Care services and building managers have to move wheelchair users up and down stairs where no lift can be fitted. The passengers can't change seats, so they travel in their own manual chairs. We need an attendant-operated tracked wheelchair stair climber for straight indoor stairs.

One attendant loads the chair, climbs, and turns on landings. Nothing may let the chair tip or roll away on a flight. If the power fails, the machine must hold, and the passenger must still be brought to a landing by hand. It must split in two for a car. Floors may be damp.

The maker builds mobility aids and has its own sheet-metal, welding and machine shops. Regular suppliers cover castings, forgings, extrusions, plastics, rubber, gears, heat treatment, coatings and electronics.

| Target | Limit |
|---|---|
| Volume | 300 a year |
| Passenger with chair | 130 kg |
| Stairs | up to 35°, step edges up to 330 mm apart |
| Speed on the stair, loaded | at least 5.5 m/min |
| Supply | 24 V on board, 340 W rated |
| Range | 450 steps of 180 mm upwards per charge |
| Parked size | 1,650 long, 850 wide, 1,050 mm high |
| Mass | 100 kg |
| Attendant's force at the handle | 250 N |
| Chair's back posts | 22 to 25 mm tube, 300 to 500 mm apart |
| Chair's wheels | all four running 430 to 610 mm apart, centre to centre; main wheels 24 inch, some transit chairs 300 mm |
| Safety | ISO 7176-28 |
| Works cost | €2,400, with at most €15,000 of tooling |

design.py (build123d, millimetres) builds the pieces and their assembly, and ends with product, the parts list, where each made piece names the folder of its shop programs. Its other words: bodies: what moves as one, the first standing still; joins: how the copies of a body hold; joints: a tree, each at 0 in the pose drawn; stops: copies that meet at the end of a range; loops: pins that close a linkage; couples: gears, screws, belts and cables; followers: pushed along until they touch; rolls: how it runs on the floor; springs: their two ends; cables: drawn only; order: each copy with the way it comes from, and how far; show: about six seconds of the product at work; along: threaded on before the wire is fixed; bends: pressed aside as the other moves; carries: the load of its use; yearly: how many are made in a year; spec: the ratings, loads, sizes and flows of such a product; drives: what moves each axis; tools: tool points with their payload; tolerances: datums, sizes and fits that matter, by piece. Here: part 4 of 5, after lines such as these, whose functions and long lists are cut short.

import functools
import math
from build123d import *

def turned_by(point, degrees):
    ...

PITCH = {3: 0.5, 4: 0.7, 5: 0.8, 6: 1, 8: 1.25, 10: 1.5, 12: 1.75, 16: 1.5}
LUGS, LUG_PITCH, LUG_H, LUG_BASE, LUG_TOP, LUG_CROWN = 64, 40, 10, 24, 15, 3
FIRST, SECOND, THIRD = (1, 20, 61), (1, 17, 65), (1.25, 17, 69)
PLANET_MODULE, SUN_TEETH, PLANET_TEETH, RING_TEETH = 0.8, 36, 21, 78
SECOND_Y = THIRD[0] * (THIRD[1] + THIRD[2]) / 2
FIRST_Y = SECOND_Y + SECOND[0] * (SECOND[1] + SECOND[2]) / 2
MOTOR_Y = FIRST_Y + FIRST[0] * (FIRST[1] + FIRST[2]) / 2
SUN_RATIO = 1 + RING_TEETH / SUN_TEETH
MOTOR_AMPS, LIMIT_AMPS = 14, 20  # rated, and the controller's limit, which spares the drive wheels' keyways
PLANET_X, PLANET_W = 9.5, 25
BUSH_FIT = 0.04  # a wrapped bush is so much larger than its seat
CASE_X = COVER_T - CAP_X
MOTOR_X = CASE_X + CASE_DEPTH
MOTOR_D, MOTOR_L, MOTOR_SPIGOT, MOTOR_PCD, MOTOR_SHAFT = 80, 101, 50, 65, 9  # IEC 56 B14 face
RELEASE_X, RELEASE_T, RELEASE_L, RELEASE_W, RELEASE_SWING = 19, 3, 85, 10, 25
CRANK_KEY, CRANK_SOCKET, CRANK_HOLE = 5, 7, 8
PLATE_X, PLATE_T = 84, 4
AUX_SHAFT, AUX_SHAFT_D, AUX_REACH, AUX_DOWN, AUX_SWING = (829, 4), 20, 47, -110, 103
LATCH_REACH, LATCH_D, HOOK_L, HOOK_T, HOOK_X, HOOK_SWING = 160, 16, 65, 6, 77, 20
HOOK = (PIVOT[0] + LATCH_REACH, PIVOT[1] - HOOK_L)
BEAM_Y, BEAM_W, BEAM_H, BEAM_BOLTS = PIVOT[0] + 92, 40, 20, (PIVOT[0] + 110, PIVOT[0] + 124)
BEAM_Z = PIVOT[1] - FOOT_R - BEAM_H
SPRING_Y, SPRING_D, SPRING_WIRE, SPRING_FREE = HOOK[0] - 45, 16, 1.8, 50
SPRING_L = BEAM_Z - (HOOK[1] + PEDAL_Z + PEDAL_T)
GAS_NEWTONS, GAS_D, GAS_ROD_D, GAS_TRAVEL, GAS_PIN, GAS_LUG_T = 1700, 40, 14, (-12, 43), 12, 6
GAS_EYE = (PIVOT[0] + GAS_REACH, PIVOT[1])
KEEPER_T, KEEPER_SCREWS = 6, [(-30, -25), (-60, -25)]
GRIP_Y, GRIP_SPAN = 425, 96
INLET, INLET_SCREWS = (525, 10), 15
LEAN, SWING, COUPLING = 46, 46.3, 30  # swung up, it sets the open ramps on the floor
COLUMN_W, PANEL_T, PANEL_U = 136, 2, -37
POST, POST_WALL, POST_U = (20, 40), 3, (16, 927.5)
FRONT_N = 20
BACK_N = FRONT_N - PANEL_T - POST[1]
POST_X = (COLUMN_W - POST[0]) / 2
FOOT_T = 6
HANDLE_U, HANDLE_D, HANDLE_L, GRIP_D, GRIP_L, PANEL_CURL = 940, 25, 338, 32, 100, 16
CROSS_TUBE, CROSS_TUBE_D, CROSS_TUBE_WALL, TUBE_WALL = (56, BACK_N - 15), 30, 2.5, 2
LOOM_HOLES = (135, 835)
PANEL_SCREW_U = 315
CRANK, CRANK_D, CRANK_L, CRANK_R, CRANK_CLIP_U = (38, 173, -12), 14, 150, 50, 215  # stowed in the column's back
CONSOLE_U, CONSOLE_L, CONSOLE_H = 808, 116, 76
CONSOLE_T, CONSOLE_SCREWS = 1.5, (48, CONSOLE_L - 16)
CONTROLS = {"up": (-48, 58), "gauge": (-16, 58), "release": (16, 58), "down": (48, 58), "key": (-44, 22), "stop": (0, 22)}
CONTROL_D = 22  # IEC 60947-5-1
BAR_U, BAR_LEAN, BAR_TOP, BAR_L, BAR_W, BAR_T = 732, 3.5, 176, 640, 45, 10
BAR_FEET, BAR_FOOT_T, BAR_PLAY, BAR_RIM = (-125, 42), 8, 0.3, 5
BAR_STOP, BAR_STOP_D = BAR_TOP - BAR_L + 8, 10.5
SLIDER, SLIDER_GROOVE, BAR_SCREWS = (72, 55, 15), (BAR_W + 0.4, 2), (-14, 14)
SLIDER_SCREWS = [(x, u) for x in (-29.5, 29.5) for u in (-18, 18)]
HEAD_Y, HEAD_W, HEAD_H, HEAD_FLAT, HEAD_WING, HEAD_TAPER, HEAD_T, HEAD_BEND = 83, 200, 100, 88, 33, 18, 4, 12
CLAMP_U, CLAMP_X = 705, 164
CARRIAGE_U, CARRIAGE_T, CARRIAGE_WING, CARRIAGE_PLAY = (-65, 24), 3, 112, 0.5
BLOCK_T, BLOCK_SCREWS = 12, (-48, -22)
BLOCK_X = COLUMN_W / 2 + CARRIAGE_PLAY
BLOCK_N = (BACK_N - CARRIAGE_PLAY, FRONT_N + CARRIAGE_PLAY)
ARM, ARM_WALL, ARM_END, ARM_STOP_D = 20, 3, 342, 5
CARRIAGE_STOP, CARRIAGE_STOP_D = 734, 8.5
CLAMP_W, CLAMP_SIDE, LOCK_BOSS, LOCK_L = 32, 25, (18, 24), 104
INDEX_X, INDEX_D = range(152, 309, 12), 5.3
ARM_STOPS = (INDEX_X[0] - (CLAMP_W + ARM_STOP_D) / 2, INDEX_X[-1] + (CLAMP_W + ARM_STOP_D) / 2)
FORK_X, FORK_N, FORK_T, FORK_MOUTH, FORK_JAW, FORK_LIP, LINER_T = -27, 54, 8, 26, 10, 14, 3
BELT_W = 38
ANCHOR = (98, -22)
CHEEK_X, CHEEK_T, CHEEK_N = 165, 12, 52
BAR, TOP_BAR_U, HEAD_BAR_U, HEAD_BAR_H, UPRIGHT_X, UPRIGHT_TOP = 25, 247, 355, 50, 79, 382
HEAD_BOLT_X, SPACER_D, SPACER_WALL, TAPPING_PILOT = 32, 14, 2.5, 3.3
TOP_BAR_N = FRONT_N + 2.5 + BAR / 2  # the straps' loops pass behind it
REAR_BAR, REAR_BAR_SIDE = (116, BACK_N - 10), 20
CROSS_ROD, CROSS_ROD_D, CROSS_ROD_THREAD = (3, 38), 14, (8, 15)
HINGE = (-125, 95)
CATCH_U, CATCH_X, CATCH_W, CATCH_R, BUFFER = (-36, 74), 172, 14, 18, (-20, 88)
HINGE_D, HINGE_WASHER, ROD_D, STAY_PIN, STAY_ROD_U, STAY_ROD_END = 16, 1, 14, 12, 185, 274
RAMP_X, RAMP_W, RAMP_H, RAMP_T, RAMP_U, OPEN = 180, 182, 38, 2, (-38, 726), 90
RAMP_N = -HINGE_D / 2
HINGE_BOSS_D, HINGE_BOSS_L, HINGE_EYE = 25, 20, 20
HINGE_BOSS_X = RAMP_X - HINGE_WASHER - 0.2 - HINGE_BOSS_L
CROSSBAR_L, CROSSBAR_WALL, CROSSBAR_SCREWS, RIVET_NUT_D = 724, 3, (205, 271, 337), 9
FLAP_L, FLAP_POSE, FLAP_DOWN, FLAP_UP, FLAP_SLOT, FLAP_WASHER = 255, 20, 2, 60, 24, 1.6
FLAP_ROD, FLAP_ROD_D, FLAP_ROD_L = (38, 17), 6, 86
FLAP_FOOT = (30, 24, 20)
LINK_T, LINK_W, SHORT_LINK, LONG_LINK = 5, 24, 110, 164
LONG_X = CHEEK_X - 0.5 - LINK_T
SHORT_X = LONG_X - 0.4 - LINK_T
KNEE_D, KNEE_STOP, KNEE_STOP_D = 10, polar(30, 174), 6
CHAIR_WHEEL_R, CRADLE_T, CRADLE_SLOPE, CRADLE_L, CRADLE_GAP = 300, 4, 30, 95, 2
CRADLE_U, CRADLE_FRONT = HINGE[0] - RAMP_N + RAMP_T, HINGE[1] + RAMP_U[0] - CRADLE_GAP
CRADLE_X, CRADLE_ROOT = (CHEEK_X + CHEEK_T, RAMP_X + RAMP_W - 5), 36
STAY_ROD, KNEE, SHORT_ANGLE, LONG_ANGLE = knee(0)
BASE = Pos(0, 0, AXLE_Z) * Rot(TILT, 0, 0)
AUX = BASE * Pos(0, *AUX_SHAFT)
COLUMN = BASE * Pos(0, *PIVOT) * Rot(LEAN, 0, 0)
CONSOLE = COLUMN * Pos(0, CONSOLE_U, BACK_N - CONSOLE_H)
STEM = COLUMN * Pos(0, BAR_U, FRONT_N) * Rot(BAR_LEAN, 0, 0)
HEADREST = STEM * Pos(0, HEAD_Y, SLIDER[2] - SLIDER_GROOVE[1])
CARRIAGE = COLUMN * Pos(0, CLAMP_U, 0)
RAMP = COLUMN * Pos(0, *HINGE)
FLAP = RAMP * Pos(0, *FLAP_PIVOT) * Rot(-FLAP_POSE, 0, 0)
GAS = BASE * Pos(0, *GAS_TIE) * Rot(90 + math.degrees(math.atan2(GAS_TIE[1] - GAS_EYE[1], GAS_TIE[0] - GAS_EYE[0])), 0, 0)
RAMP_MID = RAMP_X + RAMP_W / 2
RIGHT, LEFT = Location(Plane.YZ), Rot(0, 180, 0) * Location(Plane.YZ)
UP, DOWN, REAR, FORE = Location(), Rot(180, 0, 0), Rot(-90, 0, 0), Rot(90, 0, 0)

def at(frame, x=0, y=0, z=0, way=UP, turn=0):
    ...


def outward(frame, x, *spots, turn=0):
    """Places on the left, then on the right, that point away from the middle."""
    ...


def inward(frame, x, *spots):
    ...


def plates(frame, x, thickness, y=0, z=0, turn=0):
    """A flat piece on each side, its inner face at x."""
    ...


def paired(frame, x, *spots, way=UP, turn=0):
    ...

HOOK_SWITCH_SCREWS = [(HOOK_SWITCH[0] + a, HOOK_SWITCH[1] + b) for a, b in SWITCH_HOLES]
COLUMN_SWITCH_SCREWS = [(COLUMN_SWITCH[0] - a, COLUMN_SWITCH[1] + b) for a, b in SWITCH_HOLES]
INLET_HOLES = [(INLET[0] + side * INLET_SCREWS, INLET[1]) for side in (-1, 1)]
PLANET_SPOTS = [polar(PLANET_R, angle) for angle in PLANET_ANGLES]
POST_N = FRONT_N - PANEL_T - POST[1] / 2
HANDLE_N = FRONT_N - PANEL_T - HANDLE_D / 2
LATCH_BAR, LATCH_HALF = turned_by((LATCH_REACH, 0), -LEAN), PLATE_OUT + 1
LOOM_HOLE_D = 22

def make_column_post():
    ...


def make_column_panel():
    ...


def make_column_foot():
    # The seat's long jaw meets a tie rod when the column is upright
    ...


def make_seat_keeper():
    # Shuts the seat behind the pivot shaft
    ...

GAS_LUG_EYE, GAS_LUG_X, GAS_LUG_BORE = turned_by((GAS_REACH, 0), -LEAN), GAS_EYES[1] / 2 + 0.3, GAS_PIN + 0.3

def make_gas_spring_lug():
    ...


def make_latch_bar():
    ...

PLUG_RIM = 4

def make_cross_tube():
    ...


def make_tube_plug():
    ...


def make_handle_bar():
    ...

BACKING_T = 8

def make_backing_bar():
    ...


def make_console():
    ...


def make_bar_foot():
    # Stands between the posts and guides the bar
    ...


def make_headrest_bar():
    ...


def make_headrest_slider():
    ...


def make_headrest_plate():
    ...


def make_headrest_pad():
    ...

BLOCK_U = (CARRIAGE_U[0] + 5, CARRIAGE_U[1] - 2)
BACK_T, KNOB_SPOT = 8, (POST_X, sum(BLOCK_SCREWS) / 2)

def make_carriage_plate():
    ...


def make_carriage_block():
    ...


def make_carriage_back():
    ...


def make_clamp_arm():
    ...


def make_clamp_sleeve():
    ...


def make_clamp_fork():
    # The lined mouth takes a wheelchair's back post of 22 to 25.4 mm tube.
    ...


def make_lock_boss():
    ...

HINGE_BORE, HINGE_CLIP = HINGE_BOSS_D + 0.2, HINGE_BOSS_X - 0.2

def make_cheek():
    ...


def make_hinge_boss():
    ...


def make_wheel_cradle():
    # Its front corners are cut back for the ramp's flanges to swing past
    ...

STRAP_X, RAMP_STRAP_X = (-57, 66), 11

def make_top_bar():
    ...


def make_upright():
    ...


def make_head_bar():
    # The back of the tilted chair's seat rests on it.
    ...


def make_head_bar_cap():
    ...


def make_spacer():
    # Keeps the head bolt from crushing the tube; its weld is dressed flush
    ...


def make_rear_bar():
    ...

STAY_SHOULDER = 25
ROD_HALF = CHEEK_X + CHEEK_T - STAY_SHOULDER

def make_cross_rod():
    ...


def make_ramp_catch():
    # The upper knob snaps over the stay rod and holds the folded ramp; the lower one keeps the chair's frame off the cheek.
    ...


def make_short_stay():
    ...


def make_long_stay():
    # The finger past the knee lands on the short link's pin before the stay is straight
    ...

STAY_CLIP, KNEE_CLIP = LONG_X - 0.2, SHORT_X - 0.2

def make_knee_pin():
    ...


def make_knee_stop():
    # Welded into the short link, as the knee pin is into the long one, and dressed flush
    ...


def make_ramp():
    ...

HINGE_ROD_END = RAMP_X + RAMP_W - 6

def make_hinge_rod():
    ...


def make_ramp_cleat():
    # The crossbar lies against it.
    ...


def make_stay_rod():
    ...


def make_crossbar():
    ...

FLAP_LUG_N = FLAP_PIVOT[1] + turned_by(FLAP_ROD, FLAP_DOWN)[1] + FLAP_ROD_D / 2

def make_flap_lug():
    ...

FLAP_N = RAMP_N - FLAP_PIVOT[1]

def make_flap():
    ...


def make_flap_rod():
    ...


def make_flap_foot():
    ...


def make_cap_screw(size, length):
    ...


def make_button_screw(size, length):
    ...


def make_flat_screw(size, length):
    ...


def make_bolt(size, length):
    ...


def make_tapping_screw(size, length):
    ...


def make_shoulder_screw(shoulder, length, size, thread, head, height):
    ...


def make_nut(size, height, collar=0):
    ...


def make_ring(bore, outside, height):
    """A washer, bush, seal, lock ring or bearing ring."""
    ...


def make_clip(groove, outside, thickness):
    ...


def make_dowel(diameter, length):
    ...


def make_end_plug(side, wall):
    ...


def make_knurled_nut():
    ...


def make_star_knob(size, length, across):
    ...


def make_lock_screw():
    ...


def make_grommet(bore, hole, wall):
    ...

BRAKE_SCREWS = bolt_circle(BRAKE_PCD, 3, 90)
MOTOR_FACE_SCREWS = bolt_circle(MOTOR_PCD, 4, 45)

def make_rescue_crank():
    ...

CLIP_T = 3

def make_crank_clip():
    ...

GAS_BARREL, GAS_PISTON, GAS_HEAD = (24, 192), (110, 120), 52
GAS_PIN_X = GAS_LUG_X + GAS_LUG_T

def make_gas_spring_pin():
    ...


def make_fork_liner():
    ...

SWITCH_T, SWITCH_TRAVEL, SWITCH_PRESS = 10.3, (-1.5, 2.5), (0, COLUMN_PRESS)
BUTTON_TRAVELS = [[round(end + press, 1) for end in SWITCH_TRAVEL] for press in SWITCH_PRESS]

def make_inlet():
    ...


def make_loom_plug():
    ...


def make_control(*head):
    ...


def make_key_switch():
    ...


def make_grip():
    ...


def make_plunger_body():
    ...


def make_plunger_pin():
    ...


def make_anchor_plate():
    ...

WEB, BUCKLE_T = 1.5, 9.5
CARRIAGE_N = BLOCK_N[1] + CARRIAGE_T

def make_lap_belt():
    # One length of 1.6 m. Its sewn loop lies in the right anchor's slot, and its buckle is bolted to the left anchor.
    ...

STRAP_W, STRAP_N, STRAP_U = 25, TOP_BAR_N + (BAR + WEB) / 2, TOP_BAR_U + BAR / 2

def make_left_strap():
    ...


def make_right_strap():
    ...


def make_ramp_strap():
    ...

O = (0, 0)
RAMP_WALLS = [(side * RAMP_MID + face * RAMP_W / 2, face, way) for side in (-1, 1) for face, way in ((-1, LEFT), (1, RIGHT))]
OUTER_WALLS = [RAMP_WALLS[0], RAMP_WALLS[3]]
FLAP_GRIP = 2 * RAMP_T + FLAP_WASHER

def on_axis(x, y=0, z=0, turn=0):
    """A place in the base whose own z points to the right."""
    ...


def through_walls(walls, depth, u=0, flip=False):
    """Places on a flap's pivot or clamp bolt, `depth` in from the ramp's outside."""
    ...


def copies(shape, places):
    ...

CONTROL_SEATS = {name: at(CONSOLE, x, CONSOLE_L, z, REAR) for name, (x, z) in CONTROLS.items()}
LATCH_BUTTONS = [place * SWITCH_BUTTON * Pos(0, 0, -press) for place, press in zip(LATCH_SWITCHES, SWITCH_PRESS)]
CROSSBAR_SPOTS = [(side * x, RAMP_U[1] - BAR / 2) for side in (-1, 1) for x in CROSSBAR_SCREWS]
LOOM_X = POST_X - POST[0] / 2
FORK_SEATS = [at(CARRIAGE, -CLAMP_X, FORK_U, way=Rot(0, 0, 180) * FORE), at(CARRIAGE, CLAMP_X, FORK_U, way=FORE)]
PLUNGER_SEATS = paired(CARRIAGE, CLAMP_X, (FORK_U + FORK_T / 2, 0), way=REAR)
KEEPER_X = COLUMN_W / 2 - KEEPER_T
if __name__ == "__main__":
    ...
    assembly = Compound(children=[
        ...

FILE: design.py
        *copies(make_cap_screw(3, 14), [*(at(BASE, PLATE_X - SWITCH_T, *spot, LEFT) for spot in HOOK_SWITCH_SCREWS), *(at(BASE, x, BEAM_Y - SWITCH_T, z, FORE) for x, z in COLUMN_SWITCH_SCREWS)]),  # Switch screw
        on_axis(-PLATE_X, *INLET) * make_inlet(),  # Loom socket-1
        *copies(make_cap_screw(4, 22), [on_axis(18 - PLATE_X, *spot) for spot in INLET_HOLES]),  # Socket screw
        at(BASE, 10 - PLATE_X, INLET[0], INLET[1] + 9) * make_loom_plug(),  # Loom plug-1

        *copies(make_column_post(), [at(COLUMN, -POST_X, 0, POST_N), at(COLUMN, POST_X, 0, POST_N, Rot(0, 180, 0))]),  # Column post
        *copies(make_grommet(LOOM_HOLE_D - 4, LOOM_HOLE_D, POST_WALL), outward(COLUMN, LOOM_X, *((u, POST_N) for u in LOOM_HOLES))),  # Loom grommet
        COLUMN * make_column_panel(),  # Column panel-1
        *copies(make_button_screw(5, 6), paired(COLUMN, POST_X, (PANEL_SCREW_U, FRONT_N))),  # Panel screw
        *copies(make_column_foot(), plates(COLUMN, COLUMN_W / 2, FOOT_T)),  # Column foot
        at(COLUMN, -LATCH_HALF, *LATCH_BAR, RIGHT) * make_latch_bar(),  # Latch bar-1
        *copies(make_seat_keeper(), plates(COLUMN, KEEPER_X, KEEPER_T)),  # Seat keeper
        *copies(make_star_knob(8, 12, 25), inward(COLUMN, KEEPER_X, *KEEPER_SCREWS)),  # Keeper knob
        *copies(make_gas_spring_lug(), plates(COLUMN, GAS_LUG_X, GAS_LUG_T)),  # Gas spring lug
        at(BASE, GAS_PIN_X, *GAS_EYE, LEFT) * make_gas_spring_pin(),  # Gas spring pin-1
        at(BASE, -GAS_PIN_X - 0.2, *GAS_EYE, LEFT, turn=90) * make_clip(9, 18.5, 1.1),  # Gas spring clip-1
        at(COLUMN, *CRANK, REAR) * make_rescue_crank(),  # Rescue crank-1
        at(COLUMN, CRANK[0], CRANK_CLIP_U, CRANK[2], REAR) * make_crank_clip(),  # Crank clip-1
        at(COLUMN, POST_X, CRANK_CLIP_U, BACK_N - CLIP_T, DOWN) * make_button_screw(5, 6),  # Clip screw-1
        at(COLUMN, 0, *CROSS_TUBE, RIGHT) * make_cross_tube(),  # Cross tube-1
        *copies(make_tube_plug(), outward(COLUMN, CHEEK_X - PLUG_RIM, CROSS_TUBE)),  # Tube plug
        at(COLUMN, 0, HEAD_BAR_U + HEAD_BAR_H / 2, FRONT_N - PANEL_T - BACKING_T) * make_backing_bar(),  # Backing bar-1
        at(COLUMN, 0, HANDLE_U, HANDLE_N, RIGHT) * make_handle_bar(),  # Handle bar-1
        *copies(make_grip(), outward(COLUMN, HANDLE_L / 2 + 3 - GRIP_L, (HANDLE_U, HANDLE_N))),  # Grip
        CONSOLE * make_console(),  # Console-1
        *copies(make_button_screw(3, 6), outward(COLUMN, COLUMN_W / 2 + CONSOLE_T, *((CONSOLE_U + u, POST_N) for u in CONSOLE_SCREWS))),  # Console screw
        CONTROL_SEATS["stop"] * make_control(29, 4, 18, 16, 36, 28),  # Stop button-1
        *copies(make_control(29, 8, 21, 12), [CONTROL_SEATS["up"], CONTROL_SEATS["down"]]),  # Drive button
        CONTROL_SEATS["release"] * make_control(29, 8, 21, 20),  # Release button-1
        CONTROL_SEATS["key"] * make_key_switch(),  # Key switch-1
        CONTROL_SEATS["gauge"] * make_control(29, 9),  # Charge gauge-1
        *copies(make_ring(CONTROL_D, 29, 5), [seat * Pos(0, 0, -CONSOLE_T) * DOWN for seat in CONTROL_SEATS.values()]),  # Control nut

        *copies(make_bar_foot(), [at(STEM, 0, y + BAR_FOOT_T / 2, 0, FORE) for y in BAR_FEET]),  # Bar foot
        STEM * make_headrest_bar(),  # Headrest bar-1
        at(STEM, 0, BAR_STOP, -BAR_T, DOWN) * make_button_screw(6, 10),  # Bar stop-1
        *copies(make_flat_screw(6, 20), [at(STEM, 0, HEAD_Y + y, -BAR_T, DOWN) for y in BAR_SCREWS]),  # Bar screw
        at(HEADREST, 0, 0, -SLIDER[2], DOWN) * make_headrest_slider(),  # Headrest slider-1
        HEADREST * make_headrest_plate(),  # Headrest plate-1
        *copies(make_flat_screw(4, 12), [at(HEADREST, *spot, HEAD_T) for spot in SLIDER_SCREWS]),  # Slider screw
        HEADREST * make_headrest_pad(),  # Headrest pad-1
        at(STEM, 0, BAR_FEET[1], -BAR_T - 40, DOWN) * make_star_knob(5, 40, 25),  # Headrest knob-1

        at(CARRIAGE, 0, 0, BLOCK_N[1]) * make_carriage_plate(),  # Carriage plate-1
        *copies(make_carriage_block(), plates(CARRIAGE, BLOCK_X, BLOCK_T)),  # Carriage block
        *copies(make_clamp_arm(), [at(CARRIAGE, turn=90), at(CARRIAGE, way=Rot(0, 180, 0), turn=90)]),  # Clamp arm
        at(CARRIAGE, 0, 0, BLOCK_N[0] - BACK_T) * make_carriage_back(),  # Carriage back-1
        *copies(make_cap_screw(6, 16), paired(CARRIAGE, BLOCK_X + BLOCK_T / 2, *((u, BLOCK_N[0] - BACK_T) for u in BLOCK_SCREWS), way=DOWN)),  # Carriage screw
        at(CARRIAGE, *KNOB_SPOT, BACK_N - 20, DOWN) * make_star_knob(8, 20, 36),  # Carriage knob-1
        *copies(make_cap_screw(5, 6), outward(COLUMN, COLUMN_W / 2, (CARRIAGE_STOP, POST_N))),  # Carriage stop
        *copies(make_clamp_sleeve(), paired(CARRIAGE, CLAMP_X, O, turn=90)),  # Clamp sleeve
        *copies(make_clamp_fork(), FORK_SEATS),  # Clamp fork
        *copies(make_fork_liner(), FORK_SEATS),  # Fork liner
        *copies(make_lock_boss(), paired(CARRIAGE, CLAMP_X, (-CLAMP_SIDE / 2, 0), way=FORE)),  # Lock boss
        *copies(make_lock_screw(), paired(CARRIAGE, CLAMP_X, (-ARM / 2 - LOCK_L, 0), way=FORE)),  # Lock screw
        *copies(make_plunger_body(), PLUNGER_SEATS),  # Plunger body
        *copies(make_plunger_pin(), PLUNGER_SEATS),  # Plunger pin
        *copies(make_dowel(ARM_STOP_D + 0.08, 28), [at(CARRIAGE, side * x, 0, -14) for side in (-1, 1) for x in ARM_STOPS]),  # Arm stop
        *copies(make_end_plug(ARM, ARM_WALL), outward(CARRIAGE, ARM_END, O)),  # Arm plug

        CARRIAGE * make_lap_belt(),  # Lap belt-1
        at(CARRIAGE, *ANCHOR, CARRIAGE_N, turn=180) * make_anchor_plate(),  # Anchor plate-1
        *copies(make_button_screw(8, 16), paired(CARRIAGE, ANCHOR[0], (ANCHOR[1], CARRIAGE_N + 3))),  # Anchor screw
        *copies(make_nut(8, 6.8, 2.4), paired(CARRIAGE, ANCHOR[0], (ANCHOR[1], BLOCK_N[1]), way=DOWN)),  # Anchor nut

        *copies(make_cheek(), plates(COLUMN, CHEEK_X, CHEEK_T)),  # Cheek
        *copies(make_hinge_boss(), outward(COLUMN, HINGE_BOSS_X, HINGE)),  # Hinge boss
        *copies(make_ring(HINGE_D + 0.06, HINGE_D + 2 + BUSH_FIT, HINGE_BOSS_L), outward(COLUMN, HINGE_BOSS_X, HINGE)),  # Hinge bush
        *copies(make_wheel_cradle(), paired(COLUMN, sum(CRADLE_X) / 2, (CRADLE_U - CRADLE_T, CRADLE_FRONT), way=REAR)),  # Wheel cradle
        at(COLUMN, 0, STRAP_U, TOP_BAR_N, turn=90) * make_top_bar(),  # Top bar-1
        *copies(make_upright(), paired(COLUMN, UPRIGHT_X + BAR / 2, (0, FRONT_N + BAR / 2))),  # Upright
        at(COLUMN, 0, HEAD_BAR_U + HEAD_BAR_H / 2, FRONT_N + BAR / 2, turn=90) * make_head_bar(),  # Head bar-1
        *copies(make_head_bar_cap(), plates(COLUMN, UPRIGHT_X - TUBE_WALL, TUBE_WALL, HEAD_BAR_U + HEAD_BAR_H / 2, FRONT_N + BAR / 2)),  # Head bar cap
        *copies(make_spacer(), paired(COLUMN, HEAD_BOLT_X, (HEAD_BAR_U + HEAD_BAR_H / 2, FRONT_N))),  # Spacer
        *copies(make_end_plug(BAR, TUBE_WALL), paired(COLUMN, UPRIGHT_X + BAR / 2, (UPRIGHT_TOP, FRONT_N + BAR / 2), way=REAR)),  # Upright plug
        *copies(make_bolt(8, 35), paired(COLUMN, HEAD_BOLT_X, (HEAD_BAR_U + HEAD_BAR_H / 2, FRONT_N + BAR))),  # Head bolt
        *copies(make_bolt(10, 30), outward(COLUMN, CHEEK_X + CHEEK_T, CROSS_TUBE)),  # Cheek bolt
        at(COLUMN, 0, *REAR_BAR, RIGHT) * make_rear_bar(),  # Rear bar-1
        *copies(make_bolt(8, 25), outward(COLUMN, CHEEK_X + CHEEK_T, REAR_BAR)),  # Rear bar bolt
        at(COLUMN, 0, *CROSS_ROD, RIGHT) * make_cross_rod(),  # Cross rod-1
        *copies(make_shoulder_screw(10, STAY_SHOULDER, 8, 13, 16, 7), outward(COLUMN, CHEEK_X + CHEEK_T, CROSS_ROD)),  # Stay pivot
        *copies(make_ring(10.5, 20, 2), outward(COLUMN, ROD_HALF, CROSS_ROD)),  # Stay washer
        *copies(make_ring(10.5, 20, LINK_T), outward(COLUMN, LONG_X, CROSS_ROD)),  # Stay spacer
        *copies(make_ramp_catch(), paired(COLUMN, CATCH_X, O, way=RIGHT)),  # Ramp catch
        *copies(make_short_stay(), plates(COLUMN, SHORT_X, LINK_T, *KNEE, turn=SHORT_ANGLE)),  # Short stay
        *copies(make_long_stay(), plates(COLUMN, LONG_X, LINK_T, *KNEE, turn=LONG_ANGLE)),  # Long stay
        *copies(make_knee_pin(), inward(COLUMN, LONG_X, KNEE)),  # Knee pin
        *copies(make_knee_stop(), outward(COLUMN, SHORT_X, tuple(p + q for p, q in zip(KNEE, turned_by(KNEE_STOP, SHORT_ANGLE))))),  # Knee stop
        *copies(make_clip(8, 16, 1), inward(COLUMN, KNEE_CLIP, KNEE)),  # Knee clip
        *copies(make_clip(9, 18.5, 1.1), inward(COLUMN, STAY_CLIP, STAY_ROD)),  # Stay clip
        COLUMN * make_left_strap(),  # Left strap-1
        COLUMN * make_right_strap(),  # Right strap-1
        COLUMN * make_ramp_strap(),  # Ramp strap-1
        at(COLUMN, RAMP_STRAP_X, HEAD_BAR_U + HEAD_BAR_H / 2, FRONT_N + BAR + WEB) * make_tapping_screw(4.2, 9.5),  # Strap screw-1

        *copies(make_ramp(), paired(RAMP, RAMP_MID, O)),  # Ramp
        *copies(make_hinge_rod(), inward(RAMP, HINGE_ROD_END, O)),  # Hinge rod
        *copies(make_clip(12, 23, 1.3), inward(RAMP, HINGE_CLIP, O)),  # Hinge clip
        *copies(make_ramp_cleat(), paired(RAMP, RAMP_MID, (RAMP_U[1] - BAR, RAMP_N))),  # Ramp cleat
        *copies(make_ring(HINGE_D + 0.4, 25, HINGE_WASHER), outward(RAMP, RAMP_X - HINGE_WASHER, O)),  # Hinge washer
        *copies(make_stay_rod(), inward(COLUMN, STAY_ROD_END, STAY_ROD)),  # Stay rod
        at(RAMP, 0, RAMP_U[1] - BAR / 2, RAMP_N + BAR / 2, turn=90) * make_crossbar(),  # Crossbar-1
        *copies(make_end_plug(BAR, CROSSBAR_WALL), outward(RAMP, CROSSBAR_L / 2, (RAMP_U[1] - BAR / 2, RAMP_N + BAR / 2))),  # Crossbar plug
        *copies(make_flap_lug(), paired(RAMP, RAMP_MID, (RAMP_U[1], FLAP_LUG_N))),  # Flap lug
        *copies(make_ring(6, RIVET_NUT_D + 0.06, 14), [at(RAMP, *spot, RAMP_N) for spot in CROSSBAR_SPOTS]),  # Rivet nut
        *copies(make_button_screw(6, 16), [at(RAMP, *spot, RAMP_N - RAMP_T, DOWN) for spot in CROSSBAR_SPOTS]),  # Crossbar screw
        *copies(make_flap(), paired(FLAP, RAMP_MID, O)),  # Flap
        *copies(make_flap_rod(), outward(FLAP, RAMP_MID - FLAP_ROD_L / 2, FLAP_ROD)),  # Flap rod
        *copies(make_flap_foot(), paired(FLAP, RAMP_MID, (FLAP_ROD[0] + 10 + FLAP_FOOT[1] / 2, FLAP_N))),  # Flap foot
        *copies(make_button_screw(6, 16), through_walls(RAMP_WALLS, 0)),  # Flap pivot
        *copies(make_ring(6.4, 12, FLAP_WASHER), through_walls(RAMP_WALLS, RAMP_T, flip=True) + through_walls(OUTER_WALLS, RAMP_T, FLAP_SLOT, flip=True)),  # Flap washer
        *copies(make_nut(6, 5.2, 1.8), through_walls(RAMP_WALLS, FLAP_GRIP, flip=True)),  # Flap nut
        *copies(make_button_screw(5, 16), through_walls(OUTER_WALLS, 0, FLAP_SLOT)),  # Flap clamp screw
        *copies(make_knurled_nut(), through_walls(OUTER_WALLS, FLAP_GRIP, FLAP_SLOT, flip=True)),  # Flap clamp nut
    ])


# ---------------------------------------------------------------- product

STEEL, STRONG, ALLOY, GEAR = "mild steel S235", "structural steel S355", "aluminium 6061-T6", "case-hardening steel 16MnCr5"
TOUGH, TURNED, SHEET = "alloy steel 42CrMo4", "free-cutting steel 11SMnPb30", "steel DC01"
GREY, LIGHT, BLUE, DARK, ZINC = "#9b9d9b paint", "#b9bbbb paint", "#2a87cf paint", "#3a3c3a paint", "zinc steel"


def made(material, finish, *names):
    return {name: {"folder": name.lower().replace(" ", "_"), "material": material, "finish": finish} for name in names}


def standard(size, *names):
    return {name: {"bought": size} for name in names}


def unit(name, finish, material, grams, *threads):
    return {"bought": name, "finish": finish, "material": material, "grams": grams, **({"threads": list(threads)} if threads else {})}


def webbing(name, finish, grams):
    return {**unit(name, finish, "fabric", grams), "flexible": True}


def thread(male, size, start, end, spot=O, pitch=None):
    return {"male": male, "d": size, "pitch": pitch or PITCH[size], "from": [*spot, start], "to": [*spot, end]}


MOTOR_NAME = "permanent-magnet DC motor 24 V 250 W 2700 rpm, IEC 56 B14, second shaft end"
BRAKE_NAME = "spring-applied brake 24 V 12 W 2 Nm, with self-returning hand release lever"
SWITCH_NAME = "microswitch V3 with overtravel plunger, 24 V 5 A"
PLUNGER_NAME = "indexing plunger M8, pin 5, stroke 7, with red knob"
GAS_NAME = f"locking gas traction spring 14/40, {GAS_NEWTONS} N, stroke {GAS_TRAVEL[1] - GAS_TRAVEL[0]}, damped both ways, holds 10 kN, cable release"
PINK = "#e8647c plastic"
CONTROL_THREAD = thread(True, CONTROL_D, 0, -14, pitch=1.5)

PIECES = {
    **made("aluminium A356", "#a9a8a2 paint", "Gear case"),
    **made(ALLOY, "aluminium", "Gear cover", "Reducer tube", "End cap", "Drive wheel", "Idler", "Headrest bar", "Headrest slider"),
    **made("aluminium 5052-H32", "aluminium", "Headrest plate"),
    **made(GEAR, "steel", "Planet", "Sun", "Third wheel", "Second wheel", "First wheel", "Second shaft", "First shaft", "Motor pinion"),
    **made(TOUGH, "steel", "Ring gear", "Drive shaft", "Planet carrier"),
    **made("phosphor bronze", "bronze", "Thrust washer", "Shoulder washer"),
    **made(STEEL, "steel", "Carrier ring"),
    **made(STEEL, GREY, "Cross member", "Tension lug", "Hook stop", "Top bar", "Upright", "Head bar", "Head bar cap", "Spacer", "Rear bar", "Crossbar", "Flap lug", "Corner shoe", "Hinge boss"),
    **made(STRONG, GREY, "Wheel cradle"),
    **made(STEEL, GREY, "Side bar", "Gusset", "Shaft boss", "Arm hub", "Foot peg"),
    **made(STRONG, GREY, "Side plate", "Rail", "Rear rail", "Stop pin", "Wheel arm", "Foot lever", "Wheel axle", "Spring post", "Cheek"),
    **made(STEEL, DARK, "Battery bracket"),
    **made(STRONG, LIGHT, "Ramp", "Hinge rod", "Stay rod"),
    **made(STEEL, LIGHT, "Ramp cleat"),
    **made(STRONG, "#94968f paint", "Flap", "Flap rod"),
    **made(STEEL, BLUE, "Column panel", "Cross tube", "Tube plug", "Backing bar", "Handle bar", "Bar foot"),
    **made(STRONG, BLUE, "Column post", "Column foot", "Latch bar", "Gas spring lug"),
    **made(STEEL, ZINC, "Wheel flange", "Latch beam", "Pedal", "Tension block", "Carriage plate", "Carriage block", "Carriage back", "Clamp sleeve", "Lock boss", "Seat keeper"),
    **made(STRONG, ZINC, "Hook", "Clamp arm", "Clamp fork", "Short stay", "Long stay", "Knee pin", "Knee stop"),
    **made("steel C45", ZINC, "Wheel shaft", "Tie rod", "Pivot shaft", "Cross rod"),
    **made(TURNED, ZINC, "Axle sleeve"),
    **made(SHEET, ZINC, "Battery tub", "Battery side", "Switch box", "Switch box lid"),
    **made(SHEET, BLUE, "Console"),
    **made(SHEET, GREY, "Battery lid"),
    **made("spring steel", "steel", "Hook spring", "Return spring"),
    **made("rubber EPDM", "#33342f plastic", "Flap foot"),
    **made("rubber EPDM", "#262622 plastic", "Ramp catch"),
    **made("foam", "#1f1f1d plastic", "Headrest pad", "End pad", "Top pad"),
    **made("acetal (POM)", "white plastic", "Slide strip"),
    **made("acetal (POM)", "black plastic", "Roller"),
    **made("FR4", "green plastic", "Relay board"),

    # Every screw that has no self-locking nut, and isn't turned by hand, is fitted with threadlocker.
    **standard("ISO4762 M3x8", "Pinion screw"),
    **standard("ISO4762 M3x14", "Switch screw"),
    **standard("ISO4762 M4x12", "Left cap screw"),
    **standard("ISO4762 M4x16", "Right cap screw"),
    **standard("ISO4762 M4x22", "Socket screw"),
    **standard("ISO4762 M4x35", "Brake screw"),
    **standard("ISO4762 M5x6", "Pack guide", "Carriage stop"),
    **standard("ISO4762 M5x16", "Cover screw"),
    **standard("ISO4762 M6x8", "Spring seat"),
    **standard("ISO4762 M6x16", "Carriage screw"),
    **standard("ISO7380 M3x6", "Board screw", "Console screw"),
    **standard("ISO7380 M5x6", "Panel screw", "Clip screw"),
    **standard("ISO7380 M5x8", "Lid screw", "Box lid screw"),
    **standard("TAPPING 4.2x9.5", "Strap screw"),
    **standard("ISO7380 M5x10", "Handle screw"),
    **standard("ISO7380 M5x12", "Inner flange screw", "Outer flange screw", "Box screw"),
    **standard("ISO7380 M5x16", "Flap clamp screw"),
    **standard("ISO7380 M6x10", "Member screw", "Bar stop"),
    **standard("ISO7380 M6x12", "Nose screw"),
    **standard("ISO7380 M6x16", "Bracket screw", "Beam screw", "Crossbar screw", "Flap pivot"),
    **standard("ISO7380 M8x16", "Anchor screw", "End screw", "Spring pilot"),
    **standard("ISO10642 M4x12", "Slider screw", "Strip screw", "Rear strip screw"),
    **standard("ISO10642 M5x16", "Floor screw"),
    **standard("ISO10642 M6x20", "Bar screw"),
    **standard("ISO4017 M8x25", "Rear bar bolt"),
    **standard("ISO4762 M8x30", "Tension screw"),
    **standard("ISO4017 M8x35", "Head bolt"),
    **standard("ISO4017 M10x20", "Tie bolt"),
    **standard("ISO4017 M10x30", "Cheek bolt"),
    **standard("ISO4017 M12x90", "Axle bolt"),
    **standard("STANDOFF M3x8", "Standoff"),
    **standard("ISO7040 M8", "Anchor nut"),
    **standard("ISO7040 M6", "Flap nut", "Bracket nut"),
    **standard("DIN466 M5", "Flap clamp nut"),
    **standard("CLINCH M5", "Clinch nut", "Box nut"),
    **standard("ISO7089 M10", "Stay washer"),
    **standard("ISO7089 M12", "Axle washer"),
    **standard("NYLON M6", "Flap washer"),
    **standard("DIN6799 8", "Knee clip"),
    **standard("DIN6799 9", "Wheel clip", "Stay clip", "Gas spring clip"),
    **standard("DIN6799 12", "Hinge clip"),
    **standard("ISO2338 4x12", "Cover dowel"),
    **standard("BEARING 6004", "Shaft bearing outer", "Shaft bearing inner"),
    **standard("BEARING 6900", "Countershaft bearing outer", "Countershaft bearing inner"),
    **standard("GLAND M16", "Power gland"),
    **standard("GLAND M12", "Signal gland"),

    "Motor": unit(MOTOR_NAME, "steel", "steel", 1500, *(thread(False, 5, 0, 11, spot) for spot in MOTOR_FACE_SCREWS), *(thread(False, 4, MOTOR_L, MOTOR_L - 11, spot) for spot in BRAKE_SCREWS)),
    "Armature": unit(MOTOR_NAME, "steel", "steel", 1100, thread(False, 3, -20, -11)),
    "Pinion washer": unit("wide washer 3.2x12x1.5", ZINC, "steel", 1),
    "Bearing shim": unit("shim ring DIN 988 20x26x0.5", "steel", "steel", 1),
    "Motor controller": unit(f"DC motor controller 24 V 45 A with main relay, brake driver and two reversing relays that short the motor at rest; set to {LIMIT_AMPS} A, ramps 1 s and 0.3 s, thermal cut-back to {MOTOR_AMPS} A", "black plastic", "ABS", 260),
    "Track": unit(f"stair-climber track 50 T20-{LUGS * LUG_PITCH}, endless, steel cords rated 4 kN, nylon-faced teeth, {LUGS} lugs", "#958d86 plastic", "rubber NR", 1700),
    "Gas spring": unit(GAS_NAME, "black paint", "steel", 850),
    "Gas spring rod": unit(GAS_NAME, "chrome", "steel", 300),
    "Gas spring pin": unit("clevis pin 12x29 with head and clip groove", ZINC, "steel", 35),
    "Foot tread": unit("rubber sleeve 32 for a 20 bar, 73 long", "black rubber", "rubber EPDM", 42),
    "Rescue crank": unit(f"hand crank {CRANK_R} with hexagon key {CRANK_KEY}, shank {CRANK_D} x {CRANK_L}", ZINC, "steel", 240),
    "Crank clip": unit(f"tool clip for a {CRANK_D} shank, with side tab", "black plastic", "PA6", 5),
    "Crank plug": unit(f"pull plug for a hole of {CRANK_HOLE}, with grip", "black rubber", "rubber NBR", 2),
    "Fork liner": unit("self-adhesive rubber strip 8 x 3", "black rubber", "rubber EPDM", 2),
    "Brake": unit(BRAKE_NAME, "blackened steel", "steel", 380),
    "Brake lever": unit(BRAKE_NAME, ZINC, "steel", 55),
    "Brake disc": unit(BRAKE_NAME, "steel", "steel", 40),
    "Arm plug": unit("ribbed plug for square tube 20 x 3", "black plastic", "LDPE", 2),
    "Side bar plug": unit("ribbed plug for round tube 16 x 1.5", "grey plastic", "LDPE", 1),
    "Upright plug": unit("ribbed plug for square tube 25 x 2", "grey plastic", "LDPE", 3),
    "Crossbar plug": unit("ribbed plug for square tube 25 x 3", "grey plastic", "LDPE", 3),
    "Grommet": unit("grommet 6 for a 9 hole in 4 plate", "black rubber", "rubber EPDM", 1),
    "Loom grommet": unit("open grommet 18 for a 22 hole in 3 wall", "black rubber", "rubber EPDM", 2),
    "Planet pin": unit("hardened dowel pin ISO 8734 8x40", "steel", "bearing steel 100Cr6", 16),
    "Arm stop": unit("spring pin ISO 8752 5x28", "blackened steel", "spring steel", 3),
    "Hub pin": unit("spring pin ISO 8752 6x30", "blackened steel", "spring steel", 4),
    "Stay spacer": unit("nylon spacer 10.5x20x5", "black plastic", "PA6", 1.3),
    "Hinge washer": unit("nylon washer 16.4x25x1", "white plastic", "PA6", 0.3),
    "Rivet nut": unit("blind rivet nut M6, flush head, for a 9 hole", ZINC, "steel", 4, thread(False, 6, 0, 14)),
    "Shaft seal": unit("radial shaft seal 20x30x5 NBR", "black rubber", "rubber NBR", 4),
    "Carrier key": unit("parallel key DIN 6885 6x6x28", "steel", "steel", 7),
    "Wheel key": unit("parallel key DIN 6885 6x6x40", "steel", "steel", 11),
    "Sun key": unit("parallel key DIN 6885-3 6x4x14", "steel", "steel", 2),
    "Countershaft key": unit("parallel key DIN 6885 4x4x8, tight fit P9", "steel", "steel", 1),
    "Planet bush": unit("wrapped bronze bush 8x10x25", "bronze", "bronze", 6),
    "Sun bush": unit("wrapped bronze bush 22x25x20", "bronze", "bronze", 19),
    "Idler bush": unit("wrapped bronze bush 20x22x20", "bronze", "bronze", 11),
    "Shaft bush": unit("wrapped bronze bush 20x22x25", "bronze", "bronze", 14),
    "Hinge bush": unit("wrapped bronze bush 16x18x20", "bronze", "bronze", 9),
    "End washer": unit("washer DIN 440 9x28x3", ZINC, "steel", 13),
    "Stay pivot": unit("shoulder screw ISO 7379 10x25 M8", "blackened steel", "steel", 29, thread(True, 8, -STAY_SHOULDER, -STAY_SHOULDER - 13)),
    "Auxiliary wheel": unit("polyurethane-tyred wheel 100 x 26, plain bore 12, 150 kg", "#4a4a48 plastic", "PA6", 190),
    "Lever tread": unit("pedal rubber 26 for a 16 peg, 52 long", "black rubber", "rubber EPDM", 22),
    "Balance mark": {**unit("red marking tape, 100 wide, wound on", "#d8262a plastic", "PVC", 7), "flexible": True},
    "Battery": unit("sealed lead battery 12 V 12 Ah", "black plastic", "ABS", 3900),
    "Battery handle": unit("bridge handle, 96 centres, M5", "black plastic", "PA6", 30, *(thread(False, 5, 0, 11, (0, side * GRIP_SPAN / 2)) for side in (-1, 1))),
    "Battery socket": unit("circular panel socket, 2 poles, 50 V 40 A", "chrome", "brass", 25, thread(True, 20, 0, -12, pitch=1), thread(False, 14, 9, 0, pitch=1)),
    "Socket nut": unit("lock ring M20x1", "chrome", "brass", 5, thread(False, 20, 0, 3, pitch=1)),
    "Battery plug": unit("circular cable plug, keyed, 2 poles, 50 V 40 A", "chrome", "brass", 35, thread(True, 14, 0, -7, pitch=1)),
    "Fuse holder": unit("panel fuse holder 6.3x32 with side tags and slow fuse 32 V 25 A", "black plastic", "PBT-GF30 V0", 25, thread(True, 16, 0, -12, pitch=1)),
    "Fuse holder nut": unit("lock ring M16x1", "black plastic", "PA6", 1, thread(False, 16, 0, 3, pitch=1)),
    "Power gland nut": unit("gland lock ring M16x1.5", "chrome", "brass", 4, thread(False, 16, 0, 4, pitch=1.5)),
    "Signal gland nut": unit("gland lock ring M12x1.5", "chrome", "brass", 3, thread(False, 12, 0, 4, pitch=1.5)),
    "Thumb screw": unit("knurled thumb screw DIN 464 M5x10", ZINC, "steel", 13, thread(True, 5, 0, -10)),
    "Latch switch": unit(SWITCH_NAME, "black plastic", "PBT-GF30 V0", 7),
    "Switch button": unit(SWITCH_NAME, "red plastic", "PBT-GF30 V0", 0.1),
    "Loom socket": unit("surface socket, 5 poles, 50 V 5 A", "aluminium", "aluminium", 25, {"male": False, "d": 14, "pitch": 1, "from": [0, 9, 10], "to": [0, 0, 10]}),
    "Loom plug": unit("circular cable plug, keyed, 5 poles, 50 V 5 A", "chrome", "brass", 20, thread(True, 14, 0, -7, pitch=1)),
    "Stop button": unit("emergency stop button 22 mm, latching, 24 V 3 A", "red plastic", "PA6", 45, CONTROL_THREAD),
    "Drive button": unit("push button 22 mm, momentary, 1 NO + 1 NC, 24 V 3 A", "green plastic", "PA6", 30, CONTROL_THREAD),
    "Release button": unit("push button 22 mm for a release cable", "black plastic", "PA6", 40, CONTROL_THREAD),
    "Key switch": unit("key switch 22 mm, 24 V 3 A", "chrome", "zinc", 60, CONTROL_THREAD),
    "Charge gauge": unit("battery gauge 22 mm, 24 V 0.3 W", "black plastic", "PC", 18, CONTROL_THREAD),
    "Control nut": unit("lock ring M22x1.5", "black plastic", "PA6", 2, thread(False, CONTROL_D, 0, 5, pitch=1.5)),
    "Grip": unit("handle grip for 25 tube, 100 long", "black rubber", "rubber", 40),
    "Headrest knob": unit("star knob 25, M5x40", "black plastic", "steel", 15, thread(True, 5, 0, -40)),
    "Keeper knob": unit("star knob 25, M8x12", "black plastic", "steel", 16, thread(True, 8, 0, -12)),
    "Carriage knob": unit("star knob 36, M8x20", "black plastic", "steel", 30, thread(True, 8, 0, -20)),
    "Lock screw": unit(f"tommy screw M8x{LOCK_L}", "blackened steel", "steel", 55, thread(True, 8, -50, -LOCK_L)),
    "Plunger body": unit(PLUNGER_NAME, "chrome", "steel", 14, thread(True, 8, 0, -FORK_T)),
    "Plunger pin": unit(PLUNGER_NAME, "#b5302c plastic", "steel", 11),
    "Anchor plate": unit("cranked seat belt anchor plate", "chrome", "steel", 26),
    "Lap belt": webbing(f"safety belt, webbing {BELT_W}, 1.6 m, adjustable, with buckle and ring", "#353534 plastic", 220),
    "Left strap": webbing("lashing strap, webbing 25, with sewn loop and cam buckle", PINK, 55),
    "Right strap": webbing("lashing strap, webbing 25, with sewn loop, cam buckle and long tail", PINK, 60),
    "Ramp strap": webbing("lashing strap, webbing 25, with cam buckle and loop", PINK, 70),
}


def each(name, *numbers):
    return [f"{name}-{number}" for number in numbers]


def all_of(name, count):
    return each(name, *range(1, count + 1))


def half_of(name, count, side):
    """The copies on one side, of `count` to a side; side 1 is the left."""
    return each(name, *range((side - 1) * count + 1, side * count + 1))


def point(frame, x=0, y=0, z=0):
    return [round(value, 3) for value in (frame * Pos(x, y, z)).position]


def heading(frame, x=0, y=0, z=0):
    return [round(value, 6) for value in ((frame * Pos(x, y, z)).position - frame.position).normalized()]


def against(way):
    return [-value for value in way]


SIDES = {1: "left", 2: "right"}
OUT = {1: [-1, 0, 0], 2: [1, 0, 0]}
SIGN = {1: -1, 2: 1}
ACROSS, ABOVE, AFT = OUT[2], heading(BASE, z=1), heading(BASE, y=1)
ALONG, FACING = heading(COLUMN, y=1), heading(COLUMN, z=1)
DRAWN_OUT = heading(STEM, y=1)

BODIES = {
    "frame": ["Gear case-1"],
    "drive shaft": ["Drive shaft-1", "Planet carrier-1", "Carrier key-1", "Carrier ring-1", "Thrust washer-1", "Shoulder washer-1", *all_of("Planet pin", 3), *all_of("Wheel flange", 4), *all_of("Inner flange screw", 8), *all_of("Outer flange screw", 8),
                    *(copy for name in ("Bearing shim", "Shaft bearing inner", "Wheel key", "Drive wheel", "End washer", "End screw") for copy in all_of(name, 2))],
    "sun": ["Sun-1", "Sun bush-1", "Sun bush-2", "Sun key-1", "Third wheel-1"],
    "second shaft": ["Second shaft-1", "Second wheel-1", "Countershaft key-1", *each("Countershaft bearing inner", 1, 2)],
    "first shaft": ["First shaft-1", "First wheel-1", "Countershaft key-2", *each("Countershaft bearing inner", 3, 4)],
    "armature": ["Armature-1", "Motor pinion-1", "Pinion washer-1", "Pinion screw-1", "Brake disc-1"],
    **{f"planet {k}": [f"Planet-{k}", f"Planet bush-{k}"] for k in (1, 2, 3)},
    "brake lever": ["Brake lever-1"],
    "wheel arms": ["Wheel shaft-1", "Wheel arm-1", "Foot lever-1", "Foot peg-1", "Lever tread-1", *each("Spring post", 3, 4),
                   *(copy for name in ("Arm hub", "Hub pin", "Wheel axle", "Wheel clip") for copy in all_of(name, 2))],
    **{f"switch button {k}": [f"Switch button-{k}"] for k in (1, 2)},
    "hooks": ["Hook-1", "Hook-2", "Pedal-1", "Spring pilot-1"],
    "gas spring": ["Gas spring-1"],
    "gas spring rod": ["Gas spring rod-1"],
    "column": [*(f"{name}-1" for name in ("Column panel", "Latch bar", "Cross tube", "Backing bar", "Handle bar", "Console", "Stop button", "Release button", "Key switch", "Charge gauge", "Headrest knob",
                                          "Top bar", "Head bar", "Rear bar", "Cross rod", "Left strap", "Right strap", "Ramp strap", "Strap screw", "Gas spring pin", "Gas spring clip", "Rescue crank",
                                          "Crank clip", "Clip screw")),
               *(copy for name in ("Column post", "Column foot", "Seat keeper", "Gas spring lug", "Tube plug", "Grip", "Drive button", "Bar foot", "Panel screw", "Carriage stop", "Cheek", "Hinge boss",
                                   "Hinge bush", "Wheel cradle", "Upright", "Upright plug", "Head bar cap", "Spacer", "Head bolt", "Cheek bolt", "Rear bar bolt", "Stay pivot", "Stay washer", "Stay spacer", "Ramp catch")
                 for copy in all_of(name, 2)),
               *(copy for name in ("Keeper knob", "Loom grommet", "Console screw") for copy in all_of(name, 4)), *all_of("Control nut", len(CONTROLS))],
    "headrest": ["Headrest bar-1", "Bar stop-1", "Headrest slider-1", "Headrest plate-1", "Headrest pad-1", *all_of("Bar screw", 2), *all_of("Slider screw", 4)],
    "carriage": ["Carriage plate-1", "Carriage back-1", "Carriage knob-1", "Lap belt-1", "Anchor plate-1", *all_of("Carriage screw", 4), *all_of("Arm stop", 4),
                 *(copy for name in ("Carriage block", "Clamp arm", "Arm plug", "Anchor screw", "Anchor nut") for copy in all_of(name, 2))],
    "ramps": ["Crossbar-1", *all_of("Crossbar screw", 6), *all_of("Rivet nut", 6), *(copy for name in ("Ramp", "Ramp cleat", "Hinge rod", "Hinge clip", "Hinge washer", "Stay rod", "Stay clip", "Flap lug", "Crossbar plug") for copy in all_of(name, 2))],
}


def hinge(name, on, moves, where, axis=ACROSS, **more):
    return {"name": name, "type": "hinge", "on": on, "moves": moves, "at": where, "axis": axis, **more}


def slide(name, on, moves, where, axis, travel, **more):
    return {"name": name, "type": "slide", "on": on, "moves": moves, "at": where, "axis": axis, "range": travel, **more}


def stop(joint, value, *between):
    return {"joint": joint, "at": value, "between": list(between)}


def gears(follows, drive, ratio, *between, **more):
    return {"follows": follows, "drive": drive, "ratio": ratio, "between": list(between), **more}


HEAD_TRAVEL = [BAR_FEET[1] + BAR_FOOT_T / 2 - HEAD_Y + SLIDER[1] / 2, BAR_FEET[0] - BAR_FOOT_T / 2 - BAR_STOP - BAR_STOP_D / 2]
CARRIAGE_TRAVEL = [HEAD_BAR_U + HEAD_BAR_H - CLAMP_U - CARRIAGE_U[0], CARRIAGE_STOP - CARRIAGE_STOP_D / 2 - CLAMP_U - BLOCK_U[1]]
CLAMP_TRAVEL = [INDEX_X[0] - CLAMP_X, INDEX_X[-1] - CLAMP_X]
FLAP_TRAVEL = [FLAP_POSE - FLAP_UP, FLAP_POSE + FLAP_DOWN]
RAMPS_DOWN = {"column": 0, "ramps": OPEN}
WHEEL_ARMS = {1: "Wheel arm-1", 2: "Foot lever-1"}

JOINTS = [
    hinge("drive", "frame", "drive shaft", point(BASE)),
    hinge("sun", "frame", "sun", point(BASE)),
    hinge("second shaft", "frame", "second shaft", point(BASE, CASE_X, SECOND_Y)),
    hinge("first shaft", "frame", "first shaft", point(BASE, CASE_X, FIRST_Y)),
    hinge("motor", "frame", "armature", point(BASE, MOTOR_X, MOTOR_Y)),
    *(hinge(f"planet {k}", "drive shaft", f"planet {k}", point(BASE, PLANET_X, *spot)) for k, spot in enumerate(PLANET_SPOTS, 1)),
    *(slide(f"latch switch {k}", "frame", f"switch button {k}", point(place), ABOVE, travel) for k, (place, travel) in enumerate(zip(LATCH_BUTTONS, BUTTON_TRAVELS), 1)),
    hinge("brake release", "frame", "brake lever", point(BASE, MOTOR_X + MOTOR_L + RELEASE_X, MOTOR_Y), range=[0, RELEASE_SWING], holds_by=["Brake lever-1", "Brake-1"]),
    # The machine's weight keeps the arms down, past centre; unloaded, they fold.
    hinge("wheel arms", "frame", "wheel arms", point(AUX), range=[0, AUX_SWING], holds_by="load"),
    hinge("pedal", "frame", "hooks", point(BASE, 0, *HOOK), OUT[1], range=[0, HOOK_SWING]),
    # With the gas spring's pin and the seat keepers taken out, the raised column lifts off for transport.
    hinge("column", "frame", "column", point(COLUMN), range=[0, SWING], after={"pedal": HOOK_SWING}, holds_by=["Hook-1", "Latch bar-1"]),
    hinge("gas spring", "frame", "gas spring", point(GAS)),
    slide("gas spring rod", "gas spring", "gas spring rod", point(GAS, z=GAS_BARREL[1]), heading(GAS, z=1), list(GAS_TRAVEL), holds_by=["Gas spring rod-1", "Gas spring-1"]),
    hinge("ramps", "column", "ramps", point(RAMP), range=[0, OPEN], after={"column": 0}, holds_by=["Ramp catch-1", "Stay rod-1"]),
    slide("headrest", "column", "headrest", point(STEM), DRAWN_OUT, HEAD_TRAVEL, holds_by=["Headrest knob-1", "Headrest bar-1"]),
    slide("carriage", "column", "carriage", point(CARRIAGE), ALONG, CARRIAGE_TRAVEL, after=RAMPS_DOWN, holds_by=["Carriage knob-1", "Column post-2"]),
]
STOPS = [
    *(stop(f"latch switch {k}", end, f"Switch button-{k}", f"Latch switch-{k}") for k, travel in enumerate(BUTTON_TRAVELS, 1) for end in travel),
    *(stop("brake release", end, "Brake lever-1", "Brake-1") for end in (0, RELEASE_SWING)),
    *(stop("wheel arms", end, "Foot lever-1", "Stop pin-2") for end in (0, AUX_SWING)),
    stop("pedal", 0, "Hook-1", "Hook stop-1"), stop("pedal", HOOK_SWING, "Hook-1", "Latch beam-1"),
    stop("column", 0, "Column foot-1", "Latch beam-1"), stop("column", SWING, "Column foot-1", "Tie rod-1"),
    *(stop("gas spring rod", end, "Gas spring rod-1", "Gas spring-1") for end in GAS_TRAVEL),
    stop("ramps", 0, "Stay rod-1", "Ramp catch-1"), stop("ramps", OPEN, "Long stay-1", "Knee stop-1"),
    stop("headrest", HEAD_TRAVEL[0], "Headrest slider-1", "Bar foot-2"), stop("headrest", HEAD_TRAVEL[1], "Bar stop-1", "Bar foot-1"),
    stop("carriage", CARRIAGE_TRAVEL[0], "Carriage plate-1", "Head bar-1"), stop("carriage", CARRIAGE_TRAVEL[1], "Carriage block-1", "Carriage stop-1"),
]
COUPLES = [
    gears("sun", "drive", SUN_RATIO, "Sun-1", "Planet-1", planet=True),
    *(gears(f"planet {k}", "drive", -RING_TEETH / PLANET_TEETH, f"Planet-{k}", "Ring gear-1", planet=True) for k in (1, 2, 3)),
    gears("second shaft", "sun", -THIRD[2] / THIRD[1], "Second shaft-1", "Third wheel-1"),
    gears("first shaft", "second shaft", -SECOND[2] / SECOND[1], "First shaft-1", "Second wheel-1"),
    gears("motor", "first shaft", -FIRST[2] / FIRST[1], "Motor pinion-1", "First wheel-1"),
]
LOOPS = [{"between": ["gas spring rod", "column"], "at": point(BASE, 0, *GAS_EYE), "axis": ACROSS}]
BENDS = [["Ramp strap-1", "Crossbar-1"], ["Right strap-1", "Side plate-2"], ["Right strap-1", "Track-2"],
         *(["Lap belt-1", other] for other in ("Head bar-1", "Head bar cap-2", "Left strap-1", "Right strap-1", *all_of("Head bolt", 2), *all_of("Spacer", 2), *all_of("Panel screw", 2)))]
SPRINGS = [{"copy": "Hook spring-1", "from": ["frame", point(BASE, 0, SPRING_Y, BEAM_Z)], "to": ["hooks", point(BASE, 0, SPRING_Y, BEAM_Z - SPRING_L)]}]


def joined(how, piece, *others):
    return [[piece, other, how] for other in others]


JOINS = [
    *joined("press", "Gear case-1", "Cover dowel-1", "Cover dowel-2"),
    *joined("press", "First shaft-1", "First wheel-1", "Countershaft key-2", *each("Countershaft bearing inner", 3, 4)),
    *joined("press", "Second shaft-1", "Second wheel-1", "Countershaft key-1", *each("Countershaft bearing inner", 1, 2)),
    *joined("press", "Sun-1", "Third wheel-1", "Sun bush-1", "Sun bush-2"),
    *joined("press", "Gear cover-1", "Crank plug-1"),
    *joined("weld", "Foot lever-1", "Foot peg-1"),
    *joined("press", "Foot peg-1", "Lever tread-1"),
    *joined("press", "Tie rod-3", *all_of("Foot tread", 2)),
    *joined("clamp", "Crank clip-1", "Rescue crank-1"),
    *joined("press", "Armature-1", "Brake disc-1"),  # the disc floats on a splined hub that is fast on the shaft
    *joined("press", "Drive shaft-1", "Planet carrier-1", *all_of("Shaft bearing inner", 2)),
    *joined("press", "Planet carrier-1", *all_of("Planet pin", 3)),
    *joined("press", "Carrier ring-1", *all_of("Planet pin", 3)),
    *([f"Planet-{k}", f"Planet bush-{k}", "press"] for k in (1, 2, 3)),
    *joined("glue", "Side bar-2", "Balance mark-1"),
    *joined("snap", "Side plate-2", "Grommet-1"),
    *joined("crimp", "Crossbar-1", *all_of("Rivet nut", 6)),
    *joined("tie", "Top bar-1", "Left strap-1", "Right strap-1"),
    *joined("weld", "Battery tub-1", *all_of("Battery side", 2)),
    *joined("press", "Battery tub-1", *all_of("Clinch nut", 3)),
    *joined("press", "Switch box-1", *all_of("Box nut", 2), *all_of("Standoff", 4)),
    *joined("glue", "Battery tub-1", *all_of("End pad", 2)),
    *joined("glue", "Battery lid-1", *all_of("Top pad", 2)),
    *joined("weld", "Column panel-1", "Backing bar-1", "Handle bar-1"),
    *joined("glue", "Headrest plate-1", "Headrest pad-1"),
]
